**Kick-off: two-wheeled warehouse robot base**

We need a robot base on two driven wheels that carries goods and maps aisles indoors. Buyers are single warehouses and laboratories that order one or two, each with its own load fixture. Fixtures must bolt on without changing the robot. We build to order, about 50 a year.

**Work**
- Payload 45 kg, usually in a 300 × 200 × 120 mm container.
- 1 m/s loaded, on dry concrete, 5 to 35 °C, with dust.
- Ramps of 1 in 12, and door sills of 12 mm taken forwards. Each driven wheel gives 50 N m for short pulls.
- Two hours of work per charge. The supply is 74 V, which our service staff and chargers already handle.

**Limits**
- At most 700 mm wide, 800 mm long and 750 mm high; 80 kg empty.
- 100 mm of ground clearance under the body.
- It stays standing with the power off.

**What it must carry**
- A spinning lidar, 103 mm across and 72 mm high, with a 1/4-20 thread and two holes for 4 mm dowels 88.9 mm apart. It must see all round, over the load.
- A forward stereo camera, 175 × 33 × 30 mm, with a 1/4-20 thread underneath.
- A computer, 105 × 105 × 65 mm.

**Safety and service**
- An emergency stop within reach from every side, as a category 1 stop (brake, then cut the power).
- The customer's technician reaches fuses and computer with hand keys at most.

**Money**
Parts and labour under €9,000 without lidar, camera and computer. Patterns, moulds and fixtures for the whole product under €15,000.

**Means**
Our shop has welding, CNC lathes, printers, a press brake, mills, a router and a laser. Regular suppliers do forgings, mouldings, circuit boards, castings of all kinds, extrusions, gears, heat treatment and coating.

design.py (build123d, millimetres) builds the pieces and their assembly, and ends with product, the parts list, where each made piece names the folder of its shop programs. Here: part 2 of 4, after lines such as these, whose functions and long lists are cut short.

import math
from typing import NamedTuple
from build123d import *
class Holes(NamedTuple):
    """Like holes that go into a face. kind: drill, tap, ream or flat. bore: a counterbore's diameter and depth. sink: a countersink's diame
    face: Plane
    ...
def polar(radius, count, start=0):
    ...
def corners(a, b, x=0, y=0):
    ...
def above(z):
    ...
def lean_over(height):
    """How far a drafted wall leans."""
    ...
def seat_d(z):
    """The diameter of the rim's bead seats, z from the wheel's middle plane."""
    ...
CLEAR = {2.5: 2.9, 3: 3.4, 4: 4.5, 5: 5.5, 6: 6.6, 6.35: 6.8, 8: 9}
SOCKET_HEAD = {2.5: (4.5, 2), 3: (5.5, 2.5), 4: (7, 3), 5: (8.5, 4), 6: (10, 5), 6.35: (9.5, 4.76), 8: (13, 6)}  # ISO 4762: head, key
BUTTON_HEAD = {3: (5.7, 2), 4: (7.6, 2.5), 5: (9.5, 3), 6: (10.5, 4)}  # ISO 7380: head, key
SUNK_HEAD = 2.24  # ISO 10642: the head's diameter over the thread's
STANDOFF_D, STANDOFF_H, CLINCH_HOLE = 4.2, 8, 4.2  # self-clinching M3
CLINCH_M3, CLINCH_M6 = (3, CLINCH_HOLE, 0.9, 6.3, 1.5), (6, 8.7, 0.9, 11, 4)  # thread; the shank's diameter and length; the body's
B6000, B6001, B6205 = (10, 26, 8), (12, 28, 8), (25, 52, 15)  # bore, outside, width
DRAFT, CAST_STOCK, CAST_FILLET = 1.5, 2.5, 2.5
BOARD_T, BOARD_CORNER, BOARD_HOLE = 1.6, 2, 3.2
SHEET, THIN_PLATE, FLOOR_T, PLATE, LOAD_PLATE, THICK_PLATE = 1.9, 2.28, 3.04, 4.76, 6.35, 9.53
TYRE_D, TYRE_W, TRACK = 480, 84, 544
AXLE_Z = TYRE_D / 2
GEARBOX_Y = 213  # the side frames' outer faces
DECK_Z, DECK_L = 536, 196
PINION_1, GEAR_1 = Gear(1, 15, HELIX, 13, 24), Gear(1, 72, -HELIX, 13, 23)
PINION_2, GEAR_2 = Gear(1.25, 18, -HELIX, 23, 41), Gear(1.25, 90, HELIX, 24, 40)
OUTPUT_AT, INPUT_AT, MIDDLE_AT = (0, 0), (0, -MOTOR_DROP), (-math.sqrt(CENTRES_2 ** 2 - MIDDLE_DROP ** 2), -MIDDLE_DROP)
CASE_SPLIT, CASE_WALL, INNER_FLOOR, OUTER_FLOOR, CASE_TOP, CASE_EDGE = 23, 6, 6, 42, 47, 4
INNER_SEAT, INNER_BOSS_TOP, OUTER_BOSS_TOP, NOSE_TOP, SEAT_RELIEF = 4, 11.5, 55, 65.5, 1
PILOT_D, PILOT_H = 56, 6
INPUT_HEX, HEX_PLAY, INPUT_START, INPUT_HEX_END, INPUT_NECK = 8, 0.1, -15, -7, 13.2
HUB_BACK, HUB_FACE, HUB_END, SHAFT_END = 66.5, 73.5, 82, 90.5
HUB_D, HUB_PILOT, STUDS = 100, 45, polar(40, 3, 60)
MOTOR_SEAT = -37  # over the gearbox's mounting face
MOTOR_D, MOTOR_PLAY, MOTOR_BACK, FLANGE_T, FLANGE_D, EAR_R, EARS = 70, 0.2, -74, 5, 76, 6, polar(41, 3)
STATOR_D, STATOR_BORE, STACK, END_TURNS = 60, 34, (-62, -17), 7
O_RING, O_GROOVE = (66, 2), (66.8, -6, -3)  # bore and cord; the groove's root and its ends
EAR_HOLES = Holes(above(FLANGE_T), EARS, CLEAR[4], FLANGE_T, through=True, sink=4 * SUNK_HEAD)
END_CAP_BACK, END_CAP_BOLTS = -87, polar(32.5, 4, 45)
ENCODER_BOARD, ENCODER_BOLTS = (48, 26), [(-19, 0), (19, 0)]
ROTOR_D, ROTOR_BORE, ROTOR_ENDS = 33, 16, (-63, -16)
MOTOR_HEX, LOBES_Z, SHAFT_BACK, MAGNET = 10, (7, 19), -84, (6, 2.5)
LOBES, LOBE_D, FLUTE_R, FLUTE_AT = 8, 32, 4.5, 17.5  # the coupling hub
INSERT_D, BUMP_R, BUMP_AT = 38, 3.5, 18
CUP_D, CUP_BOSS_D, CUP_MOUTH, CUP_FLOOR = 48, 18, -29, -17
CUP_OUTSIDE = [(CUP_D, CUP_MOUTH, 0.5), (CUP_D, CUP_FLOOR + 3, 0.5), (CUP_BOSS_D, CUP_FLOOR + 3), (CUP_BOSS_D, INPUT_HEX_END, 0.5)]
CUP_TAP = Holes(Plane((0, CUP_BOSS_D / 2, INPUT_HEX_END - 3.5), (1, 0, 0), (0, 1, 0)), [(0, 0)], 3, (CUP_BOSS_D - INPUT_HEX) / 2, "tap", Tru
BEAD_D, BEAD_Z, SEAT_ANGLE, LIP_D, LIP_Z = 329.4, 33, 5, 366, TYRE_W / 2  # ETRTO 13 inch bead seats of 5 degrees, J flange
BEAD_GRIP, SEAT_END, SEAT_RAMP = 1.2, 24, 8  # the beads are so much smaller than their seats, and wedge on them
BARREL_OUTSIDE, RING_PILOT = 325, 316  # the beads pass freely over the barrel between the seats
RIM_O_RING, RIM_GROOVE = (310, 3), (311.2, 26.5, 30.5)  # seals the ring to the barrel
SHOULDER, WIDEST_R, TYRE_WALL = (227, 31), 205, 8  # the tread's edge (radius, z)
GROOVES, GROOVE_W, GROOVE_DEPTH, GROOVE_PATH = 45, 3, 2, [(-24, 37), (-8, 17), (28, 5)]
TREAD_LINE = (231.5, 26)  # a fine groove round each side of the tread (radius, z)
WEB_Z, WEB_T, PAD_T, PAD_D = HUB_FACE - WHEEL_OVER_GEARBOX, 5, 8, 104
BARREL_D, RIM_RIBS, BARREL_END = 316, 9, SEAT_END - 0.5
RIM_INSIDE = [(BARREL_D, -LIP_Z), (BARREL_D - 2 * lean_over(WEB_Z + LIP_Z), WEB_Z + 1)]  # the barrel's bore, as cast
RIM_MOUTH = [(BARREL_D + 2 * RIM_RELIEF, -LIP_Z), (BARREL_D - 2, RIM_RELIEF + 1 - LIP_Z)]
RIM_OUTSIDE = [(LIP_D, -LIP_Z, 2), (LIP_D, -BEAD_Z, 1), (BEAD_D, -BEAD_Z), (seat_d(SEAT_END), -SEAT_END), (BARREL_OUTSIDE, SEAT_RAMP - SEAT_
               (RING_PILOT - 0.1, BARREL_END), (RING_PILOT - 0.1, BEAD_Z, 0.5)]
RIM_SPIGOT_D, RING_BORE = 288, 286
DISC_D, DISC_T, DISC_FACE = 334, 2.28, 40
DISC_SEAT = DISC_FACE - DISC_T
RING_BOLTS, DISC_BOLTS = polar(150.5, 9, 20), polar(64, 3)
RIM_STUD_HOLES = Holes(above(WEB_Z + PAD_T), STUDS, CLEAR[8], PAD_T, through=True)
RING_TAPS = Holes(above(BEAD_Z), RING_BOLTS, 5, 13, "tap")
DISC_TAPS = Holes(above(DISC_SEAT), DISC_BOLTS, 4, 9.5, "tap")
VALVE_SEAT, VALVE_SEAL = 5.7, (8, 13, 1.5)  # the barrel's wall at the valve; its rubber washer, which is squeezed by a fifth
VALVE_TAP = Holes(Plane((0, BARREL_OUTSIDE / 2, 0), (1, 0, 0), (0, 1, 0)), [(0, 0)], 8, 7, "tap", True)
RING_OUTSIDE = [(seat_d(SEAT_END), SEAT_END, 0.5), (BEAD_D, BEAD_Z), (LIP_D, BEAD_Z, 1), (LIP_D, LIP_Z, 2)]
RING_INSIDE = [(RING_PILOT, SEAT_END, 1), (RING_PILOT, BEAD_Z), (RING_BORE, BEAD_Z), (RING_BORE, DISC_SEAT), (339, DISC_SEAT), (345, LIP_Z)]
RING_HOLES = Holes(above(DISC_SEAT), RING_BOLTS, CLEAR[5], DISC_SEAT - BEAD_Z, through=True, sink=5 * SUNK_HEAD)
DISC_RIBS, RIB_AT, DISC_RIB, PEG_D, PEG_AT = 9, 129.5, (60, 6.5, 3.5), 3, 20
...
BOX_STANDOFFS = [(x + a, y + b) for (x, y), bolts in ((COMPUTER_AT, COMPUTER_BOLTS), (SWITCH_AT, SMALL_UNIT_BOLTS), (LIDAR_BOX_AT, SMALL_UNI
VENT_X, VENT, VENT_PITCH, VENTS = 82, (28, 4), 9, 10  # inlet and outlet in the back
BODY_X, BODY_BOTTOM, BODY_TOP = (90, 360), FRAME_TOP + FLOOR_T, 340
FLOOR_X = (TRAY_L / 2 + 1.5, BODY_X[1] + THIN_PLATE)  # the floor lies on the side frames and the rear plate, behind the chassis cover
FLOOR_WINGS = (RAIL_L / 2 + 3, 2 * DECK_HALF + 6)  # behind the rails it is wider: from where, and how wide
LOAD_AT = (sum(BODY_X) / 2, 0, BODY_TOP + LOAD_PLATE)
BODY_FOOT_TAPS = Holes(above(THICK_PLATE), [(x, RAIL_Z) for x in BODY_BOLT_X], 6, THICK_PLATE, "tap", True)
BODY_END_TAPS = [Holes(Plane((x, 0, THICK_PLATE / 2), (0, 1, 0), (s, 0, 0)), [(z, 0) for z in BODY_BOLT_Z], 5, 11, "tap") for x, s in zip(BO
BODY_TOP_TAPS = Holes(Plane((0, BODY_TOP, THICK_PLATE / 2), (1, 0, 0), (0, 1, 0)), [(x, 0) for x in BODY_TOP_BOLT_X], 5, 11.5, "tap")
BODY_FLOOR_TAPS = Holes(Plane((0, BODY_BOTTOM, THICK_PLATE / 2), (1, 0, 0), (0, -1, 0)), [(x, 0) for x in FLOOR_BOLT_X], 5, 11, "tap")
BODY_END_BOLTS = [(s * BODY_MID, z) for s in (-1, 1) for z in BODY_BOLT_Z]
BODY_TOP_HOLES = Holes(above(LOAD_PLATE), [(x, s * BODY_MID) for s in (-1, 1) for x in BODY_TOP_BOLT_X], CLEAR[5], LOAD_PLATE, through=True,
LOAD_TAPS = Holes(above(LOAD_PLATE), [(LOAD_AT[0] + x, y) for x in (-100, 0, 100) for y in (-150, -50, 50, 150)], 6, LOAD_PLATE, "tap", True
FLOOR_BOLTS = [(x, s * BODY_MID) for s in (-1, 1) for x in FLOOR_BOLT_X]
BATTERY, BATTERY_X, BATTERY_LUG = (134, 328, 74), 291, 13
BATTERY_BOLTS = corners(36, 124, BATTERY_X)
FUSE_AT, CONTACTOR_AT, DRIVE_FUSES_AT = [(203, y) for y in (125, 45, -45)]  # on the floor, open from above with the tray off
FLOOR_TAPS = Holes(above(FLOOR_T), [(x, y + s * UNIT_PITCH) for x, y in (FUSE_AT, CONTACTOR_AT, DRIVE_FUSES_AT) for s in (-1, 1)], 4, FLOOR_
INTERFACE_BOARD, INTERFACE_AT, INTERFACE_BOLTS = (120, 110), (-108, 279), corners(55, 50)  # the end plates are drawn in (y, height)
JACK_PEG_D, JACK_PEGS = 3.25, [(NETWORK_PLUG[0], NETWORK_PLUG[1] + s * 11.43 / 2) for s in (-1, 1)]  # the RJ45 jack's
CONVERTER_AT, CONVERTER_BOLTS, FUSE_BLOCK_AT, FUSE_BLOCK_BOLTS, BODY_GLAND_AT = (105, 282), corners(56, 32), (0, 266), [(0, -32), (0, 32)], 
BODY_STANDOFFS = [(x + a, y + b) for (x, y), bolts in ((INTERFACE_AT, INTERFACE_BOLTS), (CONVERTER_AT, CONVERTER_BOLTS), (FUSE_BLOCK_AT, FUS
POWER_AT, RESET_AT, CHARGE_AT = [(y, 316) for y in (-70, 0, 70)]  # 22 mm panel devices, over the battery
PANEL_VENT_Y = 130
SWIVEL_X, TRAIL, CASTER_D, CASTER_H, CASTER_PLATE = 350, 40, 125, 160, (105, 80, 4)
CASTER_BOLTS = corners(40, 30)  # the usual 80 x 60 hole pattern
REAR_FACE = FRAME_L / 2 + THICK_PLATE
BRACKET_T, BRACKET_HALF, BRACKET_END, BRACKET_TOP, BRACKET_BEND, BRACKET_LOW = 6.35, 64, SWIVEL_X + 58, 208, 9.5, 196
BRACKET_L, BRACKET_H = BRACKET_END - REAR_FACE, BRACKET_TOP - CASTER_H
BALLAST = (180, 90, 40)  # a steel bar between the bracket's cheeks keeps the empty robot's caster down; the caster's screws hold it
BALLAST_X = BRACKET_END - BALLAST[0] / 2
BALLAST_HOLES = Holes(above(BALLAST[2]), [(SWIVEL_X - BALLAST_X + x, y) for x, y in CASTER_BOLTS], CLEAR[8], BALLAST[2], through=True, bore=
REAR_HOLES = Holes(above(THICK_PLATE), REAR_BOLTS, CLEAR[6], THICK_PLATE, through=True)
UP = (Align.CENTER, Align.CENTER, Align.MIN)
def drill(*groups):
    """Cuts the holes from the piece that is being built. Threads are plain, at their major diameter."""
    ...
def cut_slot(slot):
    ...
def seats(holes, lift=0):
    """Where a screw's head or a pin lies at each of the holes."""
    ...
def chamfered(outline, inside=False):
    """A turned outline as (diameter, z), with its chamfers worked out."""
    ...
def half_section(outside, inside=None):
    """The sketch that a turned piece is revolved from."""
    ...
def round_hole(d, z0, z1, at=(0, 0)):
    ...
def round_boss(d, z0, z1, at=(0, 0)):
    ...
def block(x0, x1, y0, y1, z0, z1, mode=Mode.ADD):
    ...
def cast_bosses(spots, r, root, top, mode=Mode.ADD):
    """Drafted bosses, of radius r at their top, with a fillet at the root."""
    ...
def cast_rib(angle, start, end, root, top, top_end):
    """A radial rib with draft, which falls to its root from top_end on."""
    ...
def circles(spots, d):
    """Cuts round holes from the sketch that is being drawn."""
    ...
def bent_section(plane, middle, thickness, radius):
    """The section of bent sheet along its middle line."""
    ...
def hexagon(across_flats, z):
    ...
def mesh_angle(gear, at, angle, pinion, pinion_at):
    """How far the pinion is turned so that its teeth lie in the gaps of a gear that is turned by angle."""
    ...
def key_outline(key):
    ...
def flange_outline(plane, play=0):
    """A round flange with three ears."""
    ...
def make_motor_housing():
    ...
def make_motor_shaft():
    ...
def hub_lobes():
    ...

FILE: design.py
def cup_lobes():
    with BuildSketch() as outline:
        Circle(INSERT_D / 2)
        with PolarLocations(BUMP_AT, LOBES):
            Circle(BUMP_R)
        fillet(outline.vertices(), 1)
    return outline.sketch


def make_coupling_hub():
    with BuildPart() as part:
        extrude(hub_lobes(), LOBES_Z[1] - LOBES_Z[0])
        extrude(hexagon(MOTOR_HEX, 0), LOBES_Z[1] - LOBES_Z[0], mode=Mode.SUBTRACT)
    return part.part


def make_coupling_insert():
    with BuildPart() as part:
        extrude(cup_lobes(), CUP_FLOOR - CUP_MOUTH)
        extrude(hub_lobes(), CUP_FLOOR - CUP_MOUTH, mode=Mode.SUBTRACT)
    return part.part


def make_coupling_cup():
    with BuildPart() as part:
        revolve(half_section(CUP_OUTSIDE), Axis.Z)
        extrude(above(CUP_MOUTH) * cup_lobes(), CUP_FLOOR - CUP_MOUTH, mode=Mode.SUBTRACT)
        extrude(hexagon(INPUT_HEX, CUP_FLOOR), INPUT_HEX_END - CUP_FLOOR, mode=Mode.SUBTRACT)
        drill(CUP_TAP)
    return part.part


def circuit_board(size, bolts):
    with BuildSketch() as outline:
        RectangleRounded(*size, BOARD_CORNER)
        circles(bolts, BOARD_HOLE)
    return outline.sketch


def make_encoder_board():
    with BuildPart() as part:
        extrude(circuit_board(ENCODER_BOARD, ENCODER_BOLTS), BOARD_T)
    return part.part


def make_motor_board():
    with BuildPart() as part:
        extrude(circuit_board(MOTOR_BOARD, MOTOR_BOARD_BOLTS), BOARD_T)
    return part.part


def make_interface_board():
    with BuildPart() as part:
        extrude(circuit_board(INTERFACE_BOARD, INTERFACE_BOLTS), BOARD_T)
        mounting_holes(JACK_PEGS, JACK_PEG_D, BOARD_T)
    return part.part


# ---- Wheel ----
def rim_hollow():
    """The outline of the barrel's bore, which a core forms."""
    return [(0, WEB_Z - CAST_STOCK), (PAD_D, WEB_Z - CAST_STOCK), (PAD_D + 4, WEB_Z + 1), (RIM_INSIDE[1][0] - 8, WEB_Z + 1), (RIM_INSIDE[1][0], WEB_Z - 3), (BARREL_D, -LIP_Z - CAST_STOCK)]


def rim_casting():
    """As it leaves the sand, with stock on the barrel, the flange and the pads; parted at the flange."""
    stock, web_top = CAST_STOCK, WEB_Z + 1 + WEB_T
    low, high, pad_top = -LIP_Z - stock, BEAD_Z + stock, WEB_Z + PAD_T + stock
    outside = [(LIP_D + 2 * stock + 1, low), (LIP_D + 2 * stock, stock - BEAD_Z), (BEAD_D + 2 * stock + 7, stock - BEAD_Z), (BEAD_D + 2 * stock + 1, stock + 3 - BEAD_Z),
               (BARREL_OUTSIDE + 2 * stock, BARREL_END + stock), (RING_PILOT + 2 * stock, high)]
    dish = [(RIM_SPIGOT_D, high), (RIM_SPIGOT_D - 1, web_top + 3), (RIM_SPIGOT_D - 7, web_top), (PAD_D + 6, web_top), (PAD_D, pad_top), (0, pad_top)]
    with BuildPart() as part:
        with BuildSketch(Plane.XZ):
            Polygon(*[(d / 2, z) for d, z in outside + dish + rim_hollow()], align=None)
        revolve(axis=Axis.Z)
        add([cast_rib(360 / RIM_RIBS * k, PAD_D / 2 + 6, RIM_SPIGOT_D / 2 + 3, web_top, web_top + 7, RIM_SPIGOT_D / 2 + 2) for k in range(RIM_RIBS)])
        cast_bosses(DISC_BOLTS, 7, web_top, DISC_SEAT + 1.5)
    return part.part


def make_rim():
    with BuildPart() as part:
        add(rim_casting())
        revolve(half_section(RIM_OUTSIDE + [(200, BEAD_Z), (200, DISC_SEAT)]), Axis.Z, mode=Mode.INTERSECT)
        revolve(half_section([(RING_PILOT, z) for z in RIM_GROOVE[1:]], [(RIM_GROOVE[0], z) for z in RIM_GROOVE[1:]]), Axis.Z, mode=Mode.SUBTRACT)
        revolve(half_section(RIM_MOUTH), Axis.Z, mode=Mode.SUBTRACT)
        round_hole(PAD_D + 8, 0, WEB_Z)
        round_hole(PAD_D + 6, WEB_Z + PAD_T, LIP_Z)
        round_hole(HUB_PILOT, 0, LIP_Z)
        drill(RIM_STUD_HOLES, RING_TAPS, DISC_TAPS, VALVE_TAP)
    return part.part


def make_rim_ring():
    with BuildPart() as part:
        revolve(half_section(RING_OUTSIDE, RING_INSIDE), Axis.Z)
        drill(RING_HOLES)
    return part.part


def make_wheel_disc():
    with BuildPart() as part:
        with BuildSketch():
            Circle(DISC_D / 2)
            circles([(0, 0)], CAP_BOSS + 0.4)
            circles(DISC_BOLTS, CLEAR[4])
            circles(polar(RIB_AT - PEG_AT, DISC_RIBS) + polar(RIB_AT + PEG_AT, DISC_RIBS), PEG_D + 0.4)
        extrude(amount=DISC_T)
    return part.part


def make_disc_rib():
    with BuildPart() as part:
        with BuildSketch():
            SlotOverall(*DISC_RIB[:2])
        extrude(amount=DISC_RIB[2])
        chamfer(part.edges().group_by(Axis.Z)[-1], 1.2)
        for s in (-1, 1):
            round_boss(PEG_D, -2, 0, (s * PEG_AT, 0))
    return part.part


def make_hub_cap():
    with BuildPart() as part:
        revolve(half_section(CAP_OUTSIDE, CAP_INSIDE), Axis.Z)
        drill(CAP_POCKETS)
    return part.part


def make_cap_plug():
    with BuildPart() as part:
        revolve(half_section(PLUG_OUTSIDE), Axis.Z)
        round_hole(PLUG_HOLLOW[0], 0, PLUG_HOLLOW[1])
        for z0, z1 in PLUG_GROOVES:
            revolve(half_section([(PLUG_D, z0), (PLUG_D, z1)], [(PLUG_ROOT, z0), (PLUG_ROOT, z1)]), Axis.Z, mode=Mode.SUBTRACT)
    return part.part


def tyre_section(inset=0):
    """The tyre's outside, or a line so far under it."""
    r, z = SHOULDER[0] - 0.7 * inset, SHOULDER[1] - 0.7 * inset
    with BuildSketch(Plane.XZ) as section:
        with BuildLine():
            ThreePointArc((r, -z), (TYRE_D / 2 - inset, 0), (r, z))
            for s in (-1, 1):
                ThreePointArc((r, s * z), (WIDEST_R, s * (TYRE_W / 2 - inset)), (LIP_D / 2 + 0.5, s * (BEAD_Z + 2 - inset)))
                Polyline((LIP_D / 2 + 0.5, s * (BEAD_Z + 2 - inset)), (LIP_D / 2 - 1, s * (BEAD_Z - inset)), (BARREL_OUTSIDE / 2, s * (BEAD_Z - inset)), (BARREL_OUTSIDE / 2, 0))
        make_face()
    return section.sketch


def make_tyre():
    with BuildPart() as grooves:
        with BuildSketch(Plane.XZ.offset(-WIDEST_R)):
            for s in (-1, 1):
                with BuildLine(mode=Mode.PRIVATE) as path:
                    ThreePointArc(*[(along, s * across) for along, across in GROOVE_PATH])
                SlotArc(path.wire(), GROOVE_W)
        extrude(amount=WIDEST_R - TYRE_D / 2 - 1)
        revolve(tyre_section(GROOVE_DEPTH), Axis.Z, mode=Mode.SUBTRACT)
    with BuildPart() as part:
        revolve(tyre_section(), Axis.Z)
        revolve(tyre_section(TYRE_WALL), Axis.Z, mode=Mode.SUBTRACT)
        revolve(half_section([(seat_d(z) - BEAD_GRIP, z) for z in (-LIP_Z, 0, LIP_Z)]), Axis.Z, mode=Mode.SUBTRACT)
        with BuildSketch(Plane.XZ):
            with Locations((TYRE_D / 2, 0)):
                Rectangle(2 * GROOVE_DEPTH, GROOVE_W)
            with Locations(*[(r, s * z) for r, z in (TREAD_LINE, (WIDEST_R + 9, TYRE_W / 2 - 1.5)) for s in (-1, 1)]):
                Circle(1.2)
        revolve(axis=Axis.Z, mode=Mode.SUBTRACT)
        with PolarLocations(0, GROOVES):
            add(grooves.part, mode=Mode.SUBTRACT)
    return part.part


# ---- Chassis ----
def chassis_outside():
    """The casting's outer body, with stock on the top and on both sides; parted at the top."""
    half, inner = CHASSIS_HALF + CAST_STOCK + 1, CHASSIS_HALF - SIDE_WALL + lean_over(KEEL_H - TRAY_H)
    with BuildPart() as bay:
        with BuildSketch(above(-KEEL_H - 1)):
            with Locations((TUNNEL_W / 2 + TRAY_L / 2, 0)):
                RectangleRounded(TRAY_L, 2 * inner, 10)
        extrude(amount=KEEL_H + 1 - TRAY_H, taper=DRAFT)
        fillet(bay.edges().group_by(Axis.Z)[-1], 3)
    with BuildPart() as part:
        with BuildSketch(Plane.XZ) as side_view:
            Polygon((-CHEEK_L / 2 - 1, -TRAY_H), (-CHEEK_L / 2 + 1, -KEEL_H), (CHEEK_L / 2 - 1, -KEEL_H), (CHEEK_L / 2 + 1, -TRAY_H), align=None)
            fillet(side_view.vertices().group_by(Axis.Y)[0], CHEEK_R)
        extrude(amount=half, both=True)
        add([bay.part, bay.part.rotate(Axis.Z, 180)], mode=Mode.SUBTRACT)
        block(-TRAY_L, TRAY_L, -half, half, -TRAY_H, CAST_STOCK)
        with BuildSketch(above(CAST_STOCK)):
            RectangleRounded(TRAY_L, 2 * half, TRAY_R)
        extrude(amount=-KEEL_H - 2 * CAST_STOCK, taper=1, mode=Mode.INTERSECT)
    return part.part


def chassis_room():
    """The tray's hollow and the motor tunnel, less the bosses."""
    floor, width = TRAY_FLOOR - TRAY_H, 2 * (CHASSIS_HALF - SIDE_WALL)
    with BuildPart() as room:
        with BuildSketch(above(CAST_STOCK)):
            RectangleRounded(TRAY_L - 2 * TRAY_WALL, width + 2, 12)
        extrude(amount=floor - CAST_STOCK, taper=1)
        fillet(room.edges().group_by(Axis.Z)[0], 3)
        with BuildSketch(above(floor + 5)):
            RectangleRounded(TUNNEL_ROOM, width - 0.5, 5)
        extrude(amount=TRAY_FLOOR - KEEL_H - floor - 5, taper=1)
        fillet(room.edges().group_by(Axis.Z)[0], 3)
        cast_bosses(COVER_BOLTS, 9.5, floor, CAST_STOCK, Mode.SUBTRACT)
        cast_bosses(BOARD_TAPS.spots + REAR_BAY_BOLTS, 4.5, floor, BOSS_TOP + 2, Mode.SUBTRACT)
    return room.part


def motor_pocket(side):
    """The recess for a motor's flange in a side of the chassis."""
    return flange_outline(Plane(side.from_local_coords(INPUT_AT), side.x_dir, side.z_dir), MOTOR_POCKET_PLAY)


def make_chassis():
    with BuildPart() as part:
        add(chassis_outside())
        add(chassis_room(), mode=Mode.SUBTRACT)
        block(-TRAY_L, TRAY_L, -CHASSIS_HALF, CHASSIS_HALF, -KEEL_H - 1, 0, Mode.INTERSECT)
        with BuildSketch(above(BOSS_TOP)):
            with Locations(*BOARD_TAPS.spots, *REAR_BAY_BOLTS):
                Circle(6)
        extrude(amount=3, mode=Mode.SUBTRACT)
        for side in CHASSIS_SIDES:
            extrude(motor_pocket(side), -MOTOR_POCKET_DEPTH, mode=Mode.SUBTRACT)
            with BuildSketch(side):
                with Locations(INPUT_AT):
                    Circle(MOTOR_D / 2)
            extrude(amount=-2 * SIDE_WALL, mode=Mode.SUBTRACT)
            length = O_RING_LEAD_IN / math.tan(math.radians(LEAD_IN_ANGLE))
            with Locations(side.location * Pos(*INPUT_AT, -MOTOR_POCKET_DEPTH - length)):
                Cone(MOTOR_D / 2, MOTOR_D / 2 + O_RING_LEAD_IN, length, align=UP, mode=Mode.SUBTRACT)
        drill(COVER_TAPS, BOARD_TAPS, REAR_BAY_TAPS, *SIDE_TAPS, *SIDE_PINS, *MOTOR_TAPS)
    return part.part


def cover_outline():
    with BuildSketch() as outline:
        RectangleRounded(TRAY_L, 2 * CHASSIS_HALF - 1, TRAY_R - 3)
        circles(COVER_BOLTS, CLEAR[8])
        SlotCenterPoint((TRAY_L / 2, HARNESS_AT[1]), HARNESS_AT, BIG_GROMMET[1], mode=Mode.SUBTRACT)
    return outline.sketch


def make_chassis_cover():
    with BuildPart() as part:
        extrude(cover_outline(), PLATE)
        drill(SOCKET_TAPS)
    return part.part


# ---- Frame ----
def frame_pockets():
    with BuildSketch() as outline:
        Polygon(*[(x, z - AXLE_Z) for x, z in FRAME_POCKET[::-1]], align=None)
        fillet(outline.vertices(), POCKET_R)
        mirror(about=Plane.YZ)
    return outline.sketch


def frame_windows():
    with BuildSketch() as outline:
        with Locations(*[(s * FRAME_WINDOW[0], INPUT_AT[1] - 1.5) for s in (-1, 1)]):
            RectangleRounded(*FRAME_WINDOW[1:], WINDOW_R)
    return outline.sketch


def make_side_frame():
    with BuildPart() as part:
        block(-FRAME_L / 2, FRAME_L / 2, FRAME_BOTTOM - AXLE_Z, FRAME_TOP - AXLE_Z, -FRAME_T, 0)
        for z in (-POCKET_DEPTH, -FRAME_T):
            extrude(above(z) * frame_pockets(), POCKET_DEPTH, dir=(0, 0, 1), mode=Mode.SUBTRACT)
        extrude(frame_windows(), -FRAME_T, mode=Mode.SUBTRACT)
        round_hole(PILOT_D, -FRAME_T, 0, INPUT_AT)
        drill(FRAME_BOLT_HOLES, FRAME_FOOT_TAPS, FRAME_FOOT_PIN, FRAME_PIN_HOLE, FRAME_RAIL_TAPS, FRAME_RAIL_PINS, *FRAME_END_TAPS)
        cut_slot(FRAME_PIN_SLOT)
    return part.part


def make_rail():
    with BuildPart() as part:
        Box(RAIL_L, RAIL_W, RAIL_H)
        drill(RAIL_DOWN_HOLES, RAIL_CROSS_HOLES, RAIL_PIN_HOLE, RAIL_UPRIGHT_PINS)
        cut_slot(RAIL_PIN_SLOT)
    return part.part


def upright_outline():
    """A foot on the rail, a leaning leg and a level head."""
    def front(z):
        return LEG_FACE.origin.X + (z - LEG_FACE.origin.Y) * SIN / COS

    under, foot_top, width = HEAD_TOP - BAR, FRAME_TOP + RAIL_H, LEG_W / COS
    knees = {(front(under), under): 10, (front(under) + width, under): 4, (front(foot_top) + width, foot_top): 10}
    with BuildSketch() as outline:
        Polygon((front(FOOT_BOTTOM), FOOT_BOTTOM), (FOOT_END, FOOT_BOTTOM), (FOOT_END, foot_top), (front(foot_top) + width, foot_top), (front(under) + width, under),
                (DECK_L / 2, under), (DECK_L / 2, HEAD_TOP), (-DECK_L / 2, HEAD_TOP), (-DECK_L / 2, under), (front(under), under), align=None)
        for knee, radius in knees.items():
            fillet(outline.vertices().sort_by_distance(knee)[0], radius)
    return outline.sketch


def make_upright():
    with BuildPart() as part:
        extrude(upright_outline(), UPRIGHT_T)
        drill(UPRIGHT_FOOT_TAPS, UPRIGHT_PIN_HOLE, UPRIGHT_SPARE_HOLES, UPRIGHT_LEG_TAPS, UPRIGHT_HEAD_TAPS, UPRIGHT_HEAD_PIN)
        cut_slot(UPRIGHT_PIN_SLOT)
    return part.part


def cross_plate_outline():
    with BuildSketch() as outline:
        with Locations((0, sum(CROSS_PLATE) / 2)):
            RectangleRounded(2 * DECK_HALF, CROSS_PLATE[1] - CROSS_PLATE[0], 5)
        with Locations((0, 5)):
            RectangleRounded(BOX_W - 14, BOX_H - 34, 10, mode=Mode.SUBTRACT)  # window for the box's vents and cables
    return outline.sketch

def make_cross_plate():
    with BuildPart() as part:
        extrude(cross_plate_outline(), THICK_PLATE)
        drill(CROSS_HOLES, BOX_TAPS)
    return part.part


def deck_outline():
    with BuildSketch() as outline:
        RectangleRounded(DECK_L, 2 * DECK_HALF, 1)
        circles(corners(DECK_BOLT_X, UPRIGHT_MID), CLEAR[8])
        circles([(-BAR_X, 0)], CLEAR[6.35])
        circles([DECK_GROMMET_AT], BIG_GROMMET[1])
        circles([(LIDAR_X, 0)], KEY_HOLE)
        circles([STOP_AT], PANEL_HOLE)
        with Locations((0, UPRIGHT_MID)):
            SlotOverall(*DECK_PIN_SLOT, rotation=90, mode=Mode.SUBTRACT)
    return outline.sketch


def make_deck():
    with BuildPart() as part:
        extrude(deck_outline(), PLATE)
        drill(DECK_BAR_HOLES, DECK_RISER_HOLES, DECK_BRACKET_TAPS, DECK_IMU_TAPS, DECK_PIN_HOLE)
    return part.part


def make_deck_bar():
    with BuildPart() as part:
        Box(BAR, BAR_L, BAR)
        drill(BAR_TAPS, BAR_HOLE)
    return part.part


def make_lidar_riser():
    outside = [(d / 2, z) for d, z in chamfered(RISER_OUTSIDE)]
    with BuildPart() as part:
        with BuildSketch(Plane.XZ):
            with BuildLine():
                RadiusArc(*outside[-2:], -RISER_CROWN_R)
                Polyline(outside[-1], *[(d / 2, z) for d, z in chamfered(RISER_INSIDE, True)[::-1]], *outside[:-1])
            make_face()
        revolve(axis=Axis.Z)
        drill(RISER_TAPS, RISER_PIN_HOLES)
    return part.part


def make_camera_bracket():
    length, width, height = CAMERA_BRACKET
    with BuildPart() as part:
        extrude(bent_section(Plane.XZ, [(length, SHEET / 2), (SHEET / 2, SHEET / 2), (SHEET / 2, height)], SHEET, BEND_R), width / 2, both=True)
        drill(Holes(above(SHEET), [(BRACKET_BOLT_X, s * CAMERA_BOLT_Y) for s in (-1, 1)], CLEAR[4], SHEET, through=True))
    return part.part


# ---- Computer box ----
def box_back_outline():
    """The flat of the box's back above its bend, with the flange, vents and holes."""
    with BuildSketch() as outline:
        with Locations((0, (BOX_H / 2 + BOX_EARS[1]) / 2)):
            RectangleRounded(BOX_EARS[0], BOX_H / 2 - BOX_EARS[1], LID_R)
        circles(BOX_BOLTS, CLEAR[6])
        circles(BOX_STANDOFFS, STANDOFF_D)
        circles([BOX_GLAND_AT], GLAND_HOLE)
        with Locations((0, COMPUTER_AT[1])):
            with GridLocations(2 * VENT_X, VENT_PITCH, 2, VENTS):
                SlotOverall(*VENT, mode=Mode.SUBTRACT)
    return outline.sketch


def make_box_base():
    wall = -BOX_H / 2 + SHEET / 2
    with BuildPart() as part:
        extrude(box_back_outline(), SHEET)
        extrude(bent_section(Plane.YZ, [(BOX_EARS[1], SHEET / 2), (wall, SHEET / 2), (wall, BOX_D)], SHEET, BEND_R), BOX_INSIDE / 2 - 0.2, both=True)
        underside = Plane.XZ.offset(BOX_H / 2)
        drill(Holes(underside, LATCH_BOLTS, CLINCH_HOLE, SHEET, through=True), Holes(underside, [ETHERNET_AT], SMALL_GROMMET[1], SHEET, through=True))
    return part.part


def make_box_shell():
    side, top = (BOX_W - SHEET) / 2, (BOX_H - SHEET) / 2
    with BuildPart() as part:
        extrude(bent_section(above(SHEET), [(-side, SEAM_Y), (-side, top), (side, top), (side, -BOX_H / 2)], SHEET, BOX_BEND), BOX_D - SHEET, dir=(0, 0, 1))
        drill(Holes(Plane.YZ.offset(BOX_W / 2), [ANTENNA_AT], CLEAR[6], BOX_W, through=True),
              Holes(Plane.XZ.offset(-BOX_H / 2 + SHEET), [(s * LID_PIN_X, LID_PIN_Z) for s in (-1, 1)], CLEAR[3], SHEET, through=True))
    return part.part


def make_box_wall():
    with BuildPart() as part:
        block(-BOX_H / 2, SEAM_Y, SHEET, BOX_D, 0, SHEET)
    return part.part


def lid_rebates():
    length, depth, _, r = LID_REBATE
    with BuildSketch() as outline:
        with Locations(*[(s * (BOX_W / 2 - depth + r), 0) for s in (-1, 1)]):
            SlotCenterToCenter(length - r, 2 * r, rotation=90)
    return outline.sketch


def make_box_lid():
    with BuildPart() as part:
        with BuildSketch():
            RectangleRounded(BOX_W, BOX_H, LID_R)
        extrude(amount=LID_T)
        fillet(part.edges().group_by(Axis.Z)[-1], LID_EDGE)
        with BuildSketch():
            RectangleRounded(*LIP, LID_R)
        extrude(amount=-LIP_H)
        block(-LID_LUG[0] / 2, LID_LUG[0] / 2, LID_ROOM / 2, LIP[1] / 2, -LID_LUG[1], 0)
        with BuildSketch(above(-LIP_H)):
            RectangleRounded(LID_ROOM, LID_ROOM, 10)
        extrude(amount=LIP_H + LID_T - LID_SKIN, mode=Mode.SUBTRACT)
        extrude(lid_rebates(), LID_REBATE[2], mode=Mode.SUBTRACT)
        drill(LID_PIN_HOLES, KEEPER_TAPS)
    return part.part


# ---- Rear body and caster bracket ----
def body_side_outline():
    with BuildSketch() as outline:
        with Locations((BODY_X[0], BODY_BOTTOM)):
            Rectangle(BODY_X[1] - BODY_X[0], BODY_TOP - BODY_BOTTOM, align=Align.MIN)
    return outline.sketch


def make_body_side():
    with BuildPart() as part:
        extrude(body_side_outline(), THICK_PLATE)
        drill(BODY_FOOT_TAPS, *BODY_END_TAPS, BODY_TOP_TAPS, BODY_FLOOR_TAPS)
    return part.part


def end_plate_outline():
    with BuildSketch() as outline:
        with Locations((0, (BODY_TOP + BODY_BOTTOM) / 2)):
            RectangleRounded(2 * DECK_HALF - 0.6, BODY_TOP - BODY_BOTTOM, 1)
        circles(BODY_END_BOLTS, CLEAR[5])
    return outline.sketch


def make_body_front():
    with BuildPart() as part:
        with BuildSketch():
            add(end_plate_outline())
            circles(BODY_STANDOFFS, STANDOFF_D)
            circles([BODY_GLAND_AT], GLAND_HOLE)
        extrude(amount=THIN_PLATE)
    return part.part


def body_panel_outline():
    with BuildSketch() as outline:
        add(end_plate_outline())
        circles([POWER_AT, RESET_AT, CHARGE_AT], PANEL_HOLE)
        with Locations((0, CONVERTER_AT[1])):
            with GridLocations(2 * PANEL_VENT_Y, VENT_PITCH, 2, VENTS):
                SlotOverall(*VENT, mode=Mode.SUBTRACT)
    return outline.sketch


def make_body_panel():
    with BuildPart() as part:
        extrude(body_panel_outline(), THIN_PLATE)
    return part.part


def body_top_outline():
    with BuildSketch() as outline:
        with Locations(LOAD_AT[:2]):
            RectangleRounded(BODY_X[1] - BODY_X[0] + 2 * THIN_PLATE, 2 * DECK_HALF + 4, 3)
    return outline.sketch


def make_body_top():
    """The load tray."""
    with BuildPart() as part:
        extrude(body_top_outline(), LOAD_PLATE)
        drill(BODY_TOP_HOLES, LOAD_TAPS)
    return part.part


def body_floor_outline():
    with BuildSketch() as outline:
        with Locations((sum(FLOOR_X) / 2, 0)):
            RectangleRounded(FLOOR_X[1] - FLOOR_X[0], 2 * DECK_HALF - 0.6, 2)
        with Locations(((FLOOR_WINGS[0] + FLOOR_X[1]) / 2, 0)):
            RectangleRounded(FLOOR_X[1] - FLOOR_WINGS[0], FLOOR_WINGS[1], 2)
        circles(FLOOR_BOLTS, CLEAR[5])
        circles(BATTERY_BOLTS, CLINCH_M6[1])
    return outline.sketch


def make_body_floor():
    with BuildPart() as part:
        extrude(body_floor_outline(), FLOOR_T)
        drill(FLOOR_TAPS)
    return part.part


def rear_plate_outline():
    with BuildSketch() as outline:
        with Locations((0, FRAME_BOTTOM + FRAME_H / 2)):
            RectangleRounded(2 * GEARBOX_Y, FRAME_H, 3)
    return outline.sketch


def make_rear_plate():
    with BuildPart() as part:
        extrude(rear_plate_outline(), THICK_PLATE)
        drill(REAR_HOLES)
    return part.part


def make_caster_bracket():
    """A channel with tapered cheeks. x = 0 is the end that is welded to the rear plate, z = 0 the underside."""
    t, cheek = BRACKET_T, BRACKET_HALF - BRACKET_T / 2
    with BuildPart() as part:
        extrude(bent_section(Plane.YZ, [(-cheek, BRACKET_H), (-cheek, t / 2), (cheek, t / 2), (cheek, BRACKET_H)], t, BRACKET_BEND), BRACKET_L, dir=(1, 0, 0))
        with BuildSketch(Plane.XZ):
            Polygon((0, BRACKET_H), (BRACKET_L, BRACKET_LOW - CASTER_H), (BRACKET_L, BRACKET_H), align=None)
        extrude(amount=BRACKET_HALF, both=True, mode=Mode.SUBTRACT)
        drill(Holes(above(t), [(SWIVEL_X - REAR_FACE + x, y) for x, y in CASTER_BOLTS], CLEAR[8], t, through=True))
    return part.part


def make_ballast():
    with BuildPart() as part:
        Box(*BALLAST, align=UP)
        drill(BALLAST_HOLES)
    return part.part


# ---- Bought: standard parts ----
def screw_shank(d, length, top=0):
    return [(d, -length, 0.1 * d), (d, top)]


def key_socket(key, top, depth):
    extrude(hexagon(key, top - depth), depth, mode=Mode.SUBTRACT)


def socket_screw(d, length):
    head, key = SOCKET_HEAD[d]
    with BuildPart() as part:
        revolve(half_section(screw_shank(d, length) + [(head, 0), (head, d, 0.1 * d)]), Axis.Z)
        key_socket(key, d, 0.55 * d)
    return part.part


def set_screw(d, length):
    with BuildPart() as part:
        revolve(half_section([(d, -length, 0.15 * d), (d, 0)]), Axis.Z)
        key_socket(d / 2, 0, d / 2)
    return part.part


def button_screw(d, length):
    head, key = BUTTON_HEAD[d]
    with BuildPart() as part:
        revolve(half_section(screw_shank(d, length) + [(head, 0), (head, 0.1 * d), (0.88 * head, 0.26 * d), (0.68 * head, 0.43 * d), (0.46 * head, 0.55 * d)]), Axis.Z)
        key_socket(key, 0.55 * d, 0.35 * d)
    return part.part


def sunk_screw(d, length):
    head = SUNK_HEAD * d
    with BuildPart() as part:
        revolve(half_section(screw_shank(d, length, (d - head) / 2) + [(head, 0)]), Axis.Z)
        key_socket(BUTTON_HEAD[d][1], 0, 0.38 * d)
    return part.part


def ring(bore, outside, height, edge=0):
    """Washers, spacers, standoffs and the like."""
    ease = (edge,) if edge else ()
    with BuildPart() as part:
        revolve(half_section([(outside, 0, *ease), (outside, height, *ease)], [(bore, 0, *ease), (bore, height, *ease)]), Axis.Z)
    return part.part


def pin(d, length, edge=0.5):
    with BuildPart() as part:
        revolve(half_section([(d, 0, edge), (d, length, edge)]), Axis.Z)
    return part.part


def diamond_pin(d, length, shank):
    """The shank is p6, a press fit in H7, and the head g6. The head touches only at two lands, on the x axis."""
    root, head = d + 0.02, d - 0.01
    with BuildPart() as part:
        revolve(half_section([(root, 0, 0.5), (root, shank), (head, shank), (head, length, 0.5)]), Axis.Z)
        with BuildSketch(above(shank)):
            Circle(d)
            Polygon((0.7 * d, 0), (0, 0.4 * d), (-0.7 * d, 0), (0, -0.4 * d), align=None, mode=Mode.SUBTRACT)
        extrude(amount=length - shank, mode=Mode.SUBTRACT)
    return part.part


def nut(d, across_flats, height, flange=0):
    with BuildPart() as part:
        extrude(hexagon(across_flats, 0), height)
        if flange:
            round_boss(flange, 0, 2)
        round_hole(d, 0, height)
    return part.part


def lock_nut():
    """ISO 7040 M8."""
    with BuildPart() as part:
        add(nut(8, 13, 6.8))
        revolve(half_section([(12.2, 6.8), (10.4, 9.2)], [(8, 6.8), (8, 9.2)]), Axis.Z)
    return part.part


def clinch_nut(size):
    thread, shank_d, shank_l, body_d, body_h = size
    with BuildPart() as part:
        revolve(half_section([(shank_d, -shank_l), (shank_d, 0), (body_d, 0), (body_d, body_h)], [(thread, -shank_l), (thread, body_h)]), Axis.Z)
    return part.part


def bearing(size):
    bore, outside, width = size
    race = bore + 0.32 * (outside - bore)

    def track(d):
        return [(d, 0, 0.3), (d, 0.3 * width), (d - 2, width / 2), (d, 0.7 * width), (d, width, 0.3)]

    with BuildPart() as inner:
        revolve(half_section(track(race), [(bore, 0, 0.3), (bore, width, 0.3)]), Axis.Z)
    with BuildPart() as outer:
        revolve(half_section([(outside, 0, 0.3), (outside, width, 0.3)], track(race + 0.1)), Axis.Z)
    return inner.part, outer.part


def lip_seal(size):
    bore, outside, width = size
    with BuildPart() as part:
        revolve(half_section([(outside, 0, 0.5), (outside, width, 0.5)], [(bore + 2, 0), (bore, 2), (bore + 2, 4), (bore + 2, width)]), Axis.Z)
    return part.part


def parallel_key(key):
    with BuildPart() as part:
        extrude(key_outline(key), key.height)
    return part.part


def o_ring(size):
    with BuildPart() as part:
        Torus(sum(size) / 2, size[1] / 2)
    return part.part


def grommet(size, wall):
    bore, hole = size
    with BuildPart() as part:
        revolve(half_section([(hole + 2, -2, 0.8), (hole + 2, 0), (hole, 0), (hole, wall), (hole + 2, wall), (hole + 2, wall + 2, 0.8)], [(bore, -2), (bore, wall + 2)]), Axis.Z)
    return part.part


def cable_gland():
    """Its head under z = 0, its thread over it."""
    with BuildPart() as part:
        revolve(half_section([(32, -6, 1), (32, 0), (GLAND_THREAD, 0), (GLAND_THREAD, GLAND_L, 0.5)], [(GLAND_BORE, -6, 1), (GLAND_BORE, GLAND_L, 1)]), Axis.Z)
    return part.part


# ---- Bought: units ----
STUD_END, SLOTS, VALVE_SHANK = 94.5, 12, 7.5
JACK, TERMINAL_H = (12, 8, 10), 3  # the mouth and depth of a socket in a bought unit
NECK, SWITCH_DEPTH, CHARGE_DEPTH, TAB, TWO_PAIRS = 10, 38, 26, (5, 6), (-4, 4)  # a panel device's thread and depth; its contacts' offset and length


def wheel_stud():
    with BuildPart() as part:
        revolve(half_section([(13, HUB_BACK - 3, 0.5), (13, HUB_BACK), (8.56, HUB_BACK), (8.56, HUB_FACE - 0.5), (8, HUB_FACE - 0.5), (8, STUD_END, 0.7)]), Axis.Z)
    return part.part


def tyre_valve():
    with BuildPart() as part:
        revolve(half_section([(8, -VALVE_SHANK, 0.5), (8, 0), (13, 0), (13, 3), (7.5, 3), (7.5, 18), (9.5, 18), (9.5, 28, 1)]), Axis.Z)
    return part.part


def motor_stator():
    with BuildPart() as part:
        round_boss(STATOR_D - 0.06, *STACK)
        with Locations((0, 0, sum(STACK) / 2)):
            with PolarLocations(STATOR_BORE / 2 + 6, SLOTS):
                Box(8, 8.5, STACK[1] - STACK[0] + 2 * END_TURNS)
        round_hole(STATOR_BORE, *STACK)
    return part.part


def mounting_holes(spots, d, height):
    drill(Holes(above(height), spots, d, height, through=True))


def jack(size, angle, along, height=12):
    """The floor of a socket in the side of a unit that faces that angle; x points out of it."""
    return Rot(0, 0, angle) * Pos(size[angle // 90 % 2] / 2 - JACK[2], along, height)


def cut_jacks(places):
    for place in places:
        with Locations(place):
            Box(JACK[2], *JACK[:2], align=(Align.MIN, Align.CENTER, Align.CENTER), mode=Mode.SUBTRACT)


def flanged_unit(size, foot, bolts, d, terminals=(), jacks=()):
    """An electric unit on a foot 3 thick, with screw terminals on top and sockets in its sides."""
    with BuildPart() as part:
        with BuildSketch():
            RectangleRounded(*foot, 3)
        extrude(amount=3)
        with BuildSketch():
            RectangleRounded(*size[:2], 2.5)
        extrude(amount=size[2])
        mounting_holes(bolts, CLEAR[d], 3)
        for spot in terminals:
            round_boss(6, size[2], size[2] + TERMINAL_H, spot)
        cut_jacks(jacks)
    return part.part


COMPUTER, SMALL_UNIT, CONVERTER, FUSE_BLOCK = (105, 105, 65), (62, 44, 26), (100, 72, 32), (36, 52, 24)
CONTACTOR, FUSE_HOLDER, DRIVE_FUSES, RESISTOR = (46, 32, 20), (46, 22, 16), (46, 32, 20), (46, 46, 20)
COMPUTER_JACKS = {name: jack(COMPUTER, angle, along, 28) for name, angle, along in (
    ("camera", 270, -14), ("inertial", 270, 0), ("power", 270, 14), ("network", 0, -10), ("left antenna", 0, 30), ("right antenna", 180, -30))}
SWITCH_JACKS = {name: jack(SMALL_UNIT, angle, along) for name, angle, along in (("power", 180, 13), ("lidar", 180, -13), ("base", 270, ETHERNET_AT[0] - SWITCH_AT[0]), ("computer", 90, -20))}
LIDAR_BOX_JACKS = {name: jack(SMALL_UNIT, 0, along) for name, along in (("lidar", -13), ("power", 0), ("network", 13))}
BATTERY_JACKS = {name: jack(BATTERY, 180, along, 50) for name, along in (("plus", -90), ("minus", -72), ("data", 110))}  # shrouded, keyed and mated by hand
COIL_JACK = jack(CONTACTOR, 90, 0)  # four poles: the coil and the mirror contact
SOCKET_JACKS = {"box": jack(SOCKET, 90, 0, 28), "base": Location((0, 0, SOCKET[2] - JACK[2]), (0, -90, 0))}
PLUG_LATCH = (6, 0.7, 0.5, 3)  # width, thickness, barb, and its depth in the jack
UNIT_BOLTS, UNIT_FOOT = [(-UNIT_PITCH, 0), (UNIT_PITCH, 0)], 70
POWER_TERMINALS, AUXILIARY_TERMINAL = [(-14, 0), (14, 0)], (0, 0)
DRIVE_TERMINALS = [(x, y) for x in (14, 0, -14) for y in (-8, 8)]  # plus and minus of the inlet, the right drive and the left drive
CONVERTER_TERMINALS, FUSE_INLETS, FUSE_OUTLETS = corners(42, 8), [(11, 6), (11, 18)], [(-11, y) for y in (18, 6, -6, -18)]


def power_unit(size, terminals, jacks=()):
    return flanged_unit(size, (UNIT_FOOT, size[1]), UNIT_BOLTS, 4, terminals, jacks)


def battery():
    length, width, height = BATTERY
    with BuildPart() as part:
        with BuildSketch():
            RectangleRounded(length, width, 12)
        extrude(amount=height)
        fillet(part.edges().group_by(Axis.Z)[-1], 8)
        cut_jacks(BATTERY_JACKS.values())
        drill(Holes(above(height), [(x - BATTERY_X, y) for x, y in BATTERY_BOLTS], CLEAR[6], height, through=True, bore=(15, height - BATTERY_LUG)))
    return part.part


def computer():
    with BuildPart() as part:
        add(flanged_unit(COMPUTER, (124, 105), COMPUTER_BOLTS, 3, jacks=COMPUTER_JACKS.values()))
        with Locations((0, 0, COMPUTER[2])):
            with GridLocations(1, 7, 1, 13):
                Box(COMPUTER[0], 3.5, 30, mode=Mode.SUBTRACT)
    return part.part


def panel_device(head, head_h, depth, pairs=(0,)):
    """A 22 mm panel device: its head over z = 0, its threaded neck and its pairs of contacts below."""
    with BuildPart() as part:
        revolve(half_section([(20, -depth, 1), (20, -NECK), (22, -NECK), (22, 0), (29, 0), (29, 4, 1), (20, 4), (20, head_h - 6), (head, head_h - 6), (head, head_h, 3)]), Axis.Z)
        with Locations(*[(x, s * TAB[0], -depth - TAB[1]) for x in pairs for s in (-1, 1)]):
            Box(4, 0.8, TAB[1], align=UP)
    return part.part


def stop_button():
    """Its head, and the contact block that plugs into the head's neck by a square spigot."""
    whole = panel_device(40, 26, SWITCH_DEPTH, TWO_PAIRS)
    with BuildPart() as room:
        block(-11, 11, -11, 11, -SWITCH_DEPTH - TAB[1], -NECK)
        block(-5, 5, -5, 5, -NECK, 6 - NECK)
    return whole - room.part, whole & room.part


def ethernet_socket():
    """A right-angle coupler on a flange: both jacks lie over the cover, where a finger reaches them."""
    with BuildPart() as part:
        add(flanged_unit(SOCKET_BASE, (2 * SOCKET_PITCH + 9, SOCKET_BASE[1]), [(-SOCKET_PITCH, 0), (SOCKET_PITCH, 0)], 3))
        Box(*SOCKET, align=UP)
        cut_jacks(SOCKET_JACKS.values())
        width, _, barb, catch = PLUG_LATCH
        block(0, JACK[1] / 2 + barb + 0.2, -width / 2 - 0.2, width / 2 + 0.2, SOCKET[2] - 2 * catch - 1, SOCKET[2] - catch + 0.05, Mode.SUBTRACT)
    return part.part


def ethernet_plug():
    """The booted plug in the coupler's top, with its latch on +x."""
    boot, height = PLUG_BOOT
    width, thick, barb, catch = PLUG_LATCH
    side, wide = JACK[1] / 2 - 0.05, JACK[0] / 2 - 0.05
    back = side - thick - barb - 0.3
    with BuildPart() as part:
        with BuildSketch():
            RectangleRounded(boot, boot, 2)
        extrude(amount=height)
        fillet(part.edges().group_by(Axis.Z)[-1], 1.5)
        block(back, boot, -width / 2 - 0.5, width / 2 + 0.5, 0, 8, Mode.SUBTRACT)
        block(-side, back, -wide, wide, -JACK[2], 0)
        with BuildSketch(Plane.XZ):
            Polygon((back, -JACK[2]), (side, -JACK[2]), (side, -2 * catch), (side + barb, -catch), (side, -catch), (side, 6), (side - thick, 6), (side - thick, 1 - JACK[2]), (back, 1 - JACK[2]), align=None)
        extrude(amount=width / 2, both=True)
    return part.part


def inertial_board():
    with BuildPart() as part:
        Box(26, 34, BOARD_T, align=UP)
        block(-3, 3, -3, 3, 0, 3)
        block(-12, -6, -6, 6, 0, 6)
        mounting_holes([(x - IMU_AT, y) for x, y in IMU_BOLTS], 3.2, BOARD_T)
    return part.part


LIDAR_OUTLET, WINDOW_D = (10, 60, 11), 100  # the lead's outlet: diameter, reach, height


def lidar_base():
    with BuildPart() as part:
        revolve(half_section([(LIDAR_D, 0, 0.5), (LIDAR_D, LIDAR_LEVELS[0], 0.5), (12, LIDAR_LEVELS[0]), (12, LIDAR_LEVELS[0] + 20)]), Axis.Z)
        with BuildSketch(Plane.YZ):
            with Locations((0, LIDAR_OUTLET[2])):
                Circle(LIDAR_OUTLET[0] / 2)
        extrude(amount=LIDAR_OUTLET[1])
        round_hole(6.35, 0, 8)
        for spot in LIDAR_PINS:
            round_hole(4.05, 0, 6, spot)
    return part.part


def lidar_cap():
    with BuildPart() as part:
        Cylinder(LIDAR_D / 2, LIDAR_LEVELS[2] - LIDAR_LEVELS[1], align=UP)
        fillet(part.edges().group_by(Axis.Z)[-1], 5)
    return part.part


def lidar_rotor():
    with BuildPart() as part:
        Cylinder(44, 35, align=UP)
        block(34, 44, -30, 30, 4, 31, Mode.SUBTRACT)
        round_hole(12.1, 0, 19.5)
    return part.part


CAMERA_GLASS_T = 1.5


def camera_body():
    depth, width, height = CAMERA
    with BuildPart() as part:
        with BuildSketch(Plane.YZ.offset(-depth / 2)):
            with Locations((0, height / 2)):
                SlotOverall(width, height)
        extrude(amount=depth)
        extrude(camera_window(), CAMERA_GLASS_T, mode=Mode.SUBTRACT)
        round_hole(6.35, 0, 9)
    return part.part


def camera_window():
    with BuildSketch(Plane.YZ.offset(-CAMERA[0] / 2)) as outline:
        with Locations((0, CAMERA[2] / 2)):
            SlotOverall(CAMERA[1] - 3, CAMERA[2] - 3)
    return outline.sketch


def camera_front():
    with BuildPart() as part:
        extrude(camera_window(), CAMERA_GLASS_T)
        drill(Holes(Plane.YZ.offset(-CAMERA[0] / 2 + CAMERA_GLASS_T), [(s * CAMERA_BASELINE / 2, CAMERA[2] / 2) for s in (-1, 1)], 13, CAMERA_GLASS_T, through=True))
    return part.part


SMA_THREAD, SMA_PITCH = 6.35, 0.706  # RP-SMA, 1/4-36


def antenna():
    """Its stub points to -z; the paddle rises toward +x."""
    length, width, thick = ANTENNA_BLADE
    with BuildPart() as part:
        revolve(half_section([(SMA_THREAD, -8, 0.5), (SMA_THREAD, 0), (12, 0), (12, ANTENNA_NECK)]), Axis.Z)
        with Locations((0, 0, ANTENNA_NECK)):
            Sphere(6.5)
        knuckle = Plane(Location((0, 0, ANTENNA_NECK), (0, ANTENNA_RISE, 0)))
        for rise, size in ((0, (9, 10)), (22, (thick + 3, width)), (length - 6, (thick + 3, width)), (length, (thick, width - 5))):
            with BuildSketch(knuckle.offset(rise)):
                RectangleRounded(*size, 3)
        loft(ruled=True)
    return part.part


HOOK = 3  # half the length of a keeper's hook


def draw_latch():
    """Base, lever and bail, on the box's underside: y runs along the box's depth, z away from the wall. The bail pulls on the far side of the keeper's hook."""
    near, far = LATCH_BOLT_Z
    with BuildPart() as part:
        block(-12, 12, near - 5, far + 5, 0, 1.5)
        for s in (-1, 1):
            block(s * 10 - 1.5, s * 10 + 1.5, near + 8, far - 4, 0, 13)
            block(s * 7.2 - 1.5, s * 7.2 + 1.5, near + 16, KEEPER_Z + HOOK + 3, 4, 7)
        block(-11.5, 11.5, near + 6, far - 6, 11, 14)
        block(-8.7, 8.7, KEEPER_Z + HOOK, KEEPER_Z + HOOK + 3, 4, 7)
        mounting_holes([(0, near), (0, far)], CLEAR[3], 1.5)
    return part.part


def latch_keeper():
    with BuildPart() as part:
        block(-18, 18, KEEPER_Z - HOOK, KEEPER_Z + HOOK, 0, 2.5)
        block(-4.5, 4.5, KEEPER_Z - HOOK, KEEPER_Z + HOOK, 0, 9)
        block(-4.5, 4.5, KEEPER_Z, KEEPER_Z + HOOK + 2.5, 7.2, 9)
        mounting_holes([(-KEEPER_PITCH, KEEPER_Z), (KEEPER_PITCH, KEEPER_Z)], CLEAR[3], 2.5)
    return part.part


CROWN_Z, RACE_Z, CASTER_W, CASTER_AXLE = 136, 146, 36, 12


def caster_plate():
    with BuildPart() as part:
        with BuildSketch(above(CASTER_H)):
            RectangleRounded(*CASTER_PLATE[:2], 8)
            circles(CASTER_BOLTS, CLEAR[8])
        extrude(amount=-CASTER_PLATE[2])
        revolve(half_section([(30, CROWN_Z - 3), (30, CROWN_Z - 0.05), (20, CROWN_Z - 0.05), (20, RACE_Z + 0.05), (70, RACE_Z + 0.05), (70, CASTER_H - CASTER_PLATE[2])]), Axis.Z)
    return part.part


def caster_fork():
    half = CASTER_W / 2 + 4
    with BuildPart() as part:
        with BuildSketch(Plane.XZ):
            Polygon((-27, CROWN_Z), (TRAIL - 14, CASTER_D / 2 - 6), (TRAIL + 14, CASTER_D / 2), (TRAIL + 4, CROWN_Z - 25), (27, CROWN_Z), align=None)
            with Locations((TRAIL, CASTER_D / 2)):
                Circle(15.5)
        extrude(amount=half + 3, both=True)
        block(-CASTER_D, CASTER_D, -half, half, 0, CROWN_Z, Mode.SUBTRACT)
        round_boss(74, CROWN_Z, RACE_Z)
        round_hole(20.1, CROWN_Z, RACE_Z)
        with Locations(Location((TRAIL, 0, CASTER_D / 2), (90, 0, 0))):
            Cylinder(CASTER_AXLE / 2, 2 * half + 6)
            with Locations((0, 0, half + 6), (0, 0, -half - 6)):
                Cylinder(9, 6)
    return part.part


def caster_wheel():
    half, rim = CASTER_W / 2, CASTER_D - 25
    with BuildPart() as part:
        revolve(half_section([(38, -half - 3.9), (38, -5), (rim - 12, -5), (rim - 12, -half), (rim, -half), (rim, half), (rim - 12, half), (rim - 12, 5), (38, 5), (38, half + 3.9)],
                             [(CASTER_AXLE + 0.1, -half - 3.9), (CASTER_AXLE + 0.1, half + 3.9)]), Axis.Z)
    return part.part


def caster_tread():
    with BuildPart() as part:
        Cylinder(CASTER_D / 2, CASTER_W)
        fillet(part.edges().filter_by(GeomType.CIRCLE), 9)
        Cylinder((CASTER_D - 25 + 0.05) / 2, CASTER_W, mode=Mode.SUBTRACT)
    return part.part


# ---- Where things lie: the left side first. One drive serves both sides, turned about z ----
SIDES = [Rot(0, 0, turn) * Location((0, 0, AXLE_Z), (90, 0, 0)) for turn in (0, 180)]
GEARBOXES, WHEELS = [s * Pos(0, 0, GEARBOX_Y) for s in SIDES], [s * Pos(0, 0, TRACK / 2) for s in SIDES]
MIDDLE_ANGLE = mesh_angle(GEAR_2, OUTPUT_AT, 0, PINION_2, MIDDLE_AT)
INPUT_ANGLE = mesh_angle(GEAR_1, MIDDLE_AT, MIDDLE_ANGLE, PINION_1, INPUT_AT)
MIDDLES = [g * Pos(*MIDDLE_AT) * Rot(0, 0, MIDDLE_ANGLE) for g in GEARBOXES]
INPUTS = [g * Pos(*INPUT_AT) * Rot(0, 0, INPUT_ANGLE) for g in GEARBOXES]
MOTORS, ROTORS = [g * Pos(*INPUT_AT, MOTOR_SEAT) for g in GEARBOXES], [i * Pos(0, 0, MOTOR_SEAT) for i in INPUTS]
CHASSIS, DECK = Pos(0, 0, CHASSIS_Z), Pos(0, 0, HEAD_TOP)
MOTOR_BOARDS = [CHASSIS * Pos(x, y, BOSS_TOP) for x, y in MOTOR_BOARD_AT]
ENCODERS = [m * Pos(0, 0, END_CAP_BACK - BOARD_T) for m in MOTORS]
RESISTORS = [CHASSIS * Pos(*at, BOSS_TOP) for at in RESISTORS_AT]
SOCKET_PLACE = CHASSIS * Pos(*SOCKET_AT, PLATE)
PLUG_PLACE = SOCKET_PLACE * Pos(0, 0, SOCKET[2])
FLOOR, LOAD_TRAY, BATTERY_PLACE = Pos(0, 0, FRAME_TOP), Pos(0, 0, BODY_TOP), Pos(BATTERY_X, 0, BODY_BOTTOM)
FUSE_PLACE, CONTACTOR_PLACE, DRIVE_FUSES_PLACE = [Location((*at, BODY_BOTTOM), 90) for at in (FUSE_AT, CONTACTOR_AT, DRIVE_FUSES_AT)]
RAILS = [Pos(0, -RAIL_Y, RAIL_Z), Pos(0, RAIL_Y, RAIL_Z)]
UPRIGHTS = [Plane.XZ.offset(UPRIGHT_Y).location, Plane.XZ.offset(-DECK_HALF).location]
BODY_SIDES = [Plane.XZ.offset(DECK_HALF - THICK_PLATE).location, Plane.XZ.offset(-DECK_HALF).location]
BODY_FRONT, BODY_PANEL, REAR_PLATE = [Plane.YZ.offset(x).location for x in (BODY_X[0] - THIN_PLATE, BODY_X[1], FRAME_L / 2)]
INTERFACE, CONVERTER_PLACE, FUSE_BLOCK_PLACE = [BODY_FRONT * Pos(*at, STANDOFF_H) for at in (INTERFACE_AT, CONVERTER_AT, FUSE_BLOCK_AT)]
POWER, RESET, CHARGE = [BODY_PANEL * Pos(*at, THIN_PLATE) for at in (POWER_AT, RESET_AT, CHARGE_AT)]
STOP = Pos(*STOP_AT, DECK_Z)
BOX = Plane((BOX_AT[0], 0, BOX_AT[1]), (0, -1, 0), (-COS, 0, SIN)).location
CROSS, LID = BOX * Pos(0, 0, -THICK_PLATE), BOX * Pos(0, 0, BOX_D)
BOX_UNDERSIDE = BOX * Plane.XZ.offset(BOX_H / 2).location
COMPUTER_PLACE, SWITCH_PLACE, LIDAR_BOX_PLACE = [BOX * Pos(*at, STANDOFF_H) for at in (COMPUTER_AT, SWITCH_AT, LIDAR_BOX_AT)]
ANTENNAS = [Plane((BOX * Pos(s * BOX_W / 2, *ANTENNA_AT)).position, (0, 0, 1), (0, -s, 0)).location for s in (1, -1)]
RISER, LIDAR = Pos(LIDAR_X, 0, DECK_Z), Pos(LIDAR_X, 0, DECK_Z + RISER_H)
CAMERA_PLACE, BRACKET_PLACE = Pos(-BAR_X, 0, DECK_Z), Pos(CAMERA_BACK, 0, DECK_Z)
IMU_SPACER = 3
IMU = Location((IMU_AT, 0, HEAD_TOP - IMU_SPACER), (180, 0, 0))
CASTER, OVER = Pos(SWIVEL_X, 0, 0), Rot(180, 0, 0)
BALLAST_PLACE = Pos(BALLAST_X, 0, CASTER_H + BRACKET_T)
CASTER_AXIS = CASTER * Location((TRAIL, 0, CASTER_D / 2), (90, 0, 0))
VALVES = [w * VALVE_TAP.face.offset(-VALVE_SEAT - 0.8 * VALVE_SEAL[2]).location * OVER for w in WHEELS]


def on(places, *within):
    """Each place within, in each of the places."""
    return [place * inner for place in places for inner in within]


def level(z, spots=((0, 0),)):
    return [Pos(x, y, z) for x, y in spots]


if __name__ == "__main__":
    (in_6000, out_6000), (in_6001, out_6001), (in_6205, out_6205) = bearing(B6000), bearing(B6001), bearing(B6205)

    gear_bearings, m3x8, m5x12 = level(INNER_SEAT) + level(OUTER_FLOOR), socket_screw(3, 8), button_screw(5, 12)
    stop_head, stop_block = stop_button()

    def at(places, piece):
        return [place * piece for place in places]

    assembly = Compound(children=[
        CHASSIS * make_chassis(),  # Chassis-1
        CHASSIS * make_chassis_cover(),  # Chassis cover-1
        *at(on([CHASSIS], *seats(COVER_TAPS, PLATE)), socket_screw(8, 20)),  # Cover screw
        CHASSIS * Pos(*HARNESS_AT) * grommet(BIG_GROMMET, PLATE),  # Deck grommet-1
        SOCKET_PLACE * ethernet_socket(),  # Ethernet socket-1
        PLUG_PLACE * ethernet_plug(),  # Ethernet plug-1
        *at(on([CHASSIS], *seats(SOCKET_TAPS, 3)), m3x8),  # Socket screw
        *at(MOTOR_BOARDS, make_motor_board()),  # Motor board
        *at(on([CHASSIS], *seats(BOARD_TAPS, BOARD_T)), m3x8),  # Motor board screw
        *at(RESISTORS, power_unit(RESISTOR, POWER_TERMINALS)),  # Braking resistor
        *at(on([CHASSIS], *seats(REAR_BAY_TAPS, 3)), socket_screw(4, 8)),  # Rear bay screw

        *at(MOTORS, make_motor_housing()),  # Motor housing
        *at(on(MOTORS, *seats(EAR_HOLES)), sunk_screw(4, 12)),  # Motor screw
        *at(on(MOTORS, *level(sum(O_GROOVE[1:]) / 2)), o_ring(O_RING)),  # Motor O-ring
        *at(MOTORS, motor_stator()),  # Stator
        *at(on(ROTORS, *level(ROTOR_ENDS[0])), ring(ROTOR_BORE, ROTOR_D, ROTOR_ENDS[1] - ROTOR_ENDS[0], 0.4)),  # Rotor
        *at(ROTORS, make_motor_shaft()),  # Motor shaft
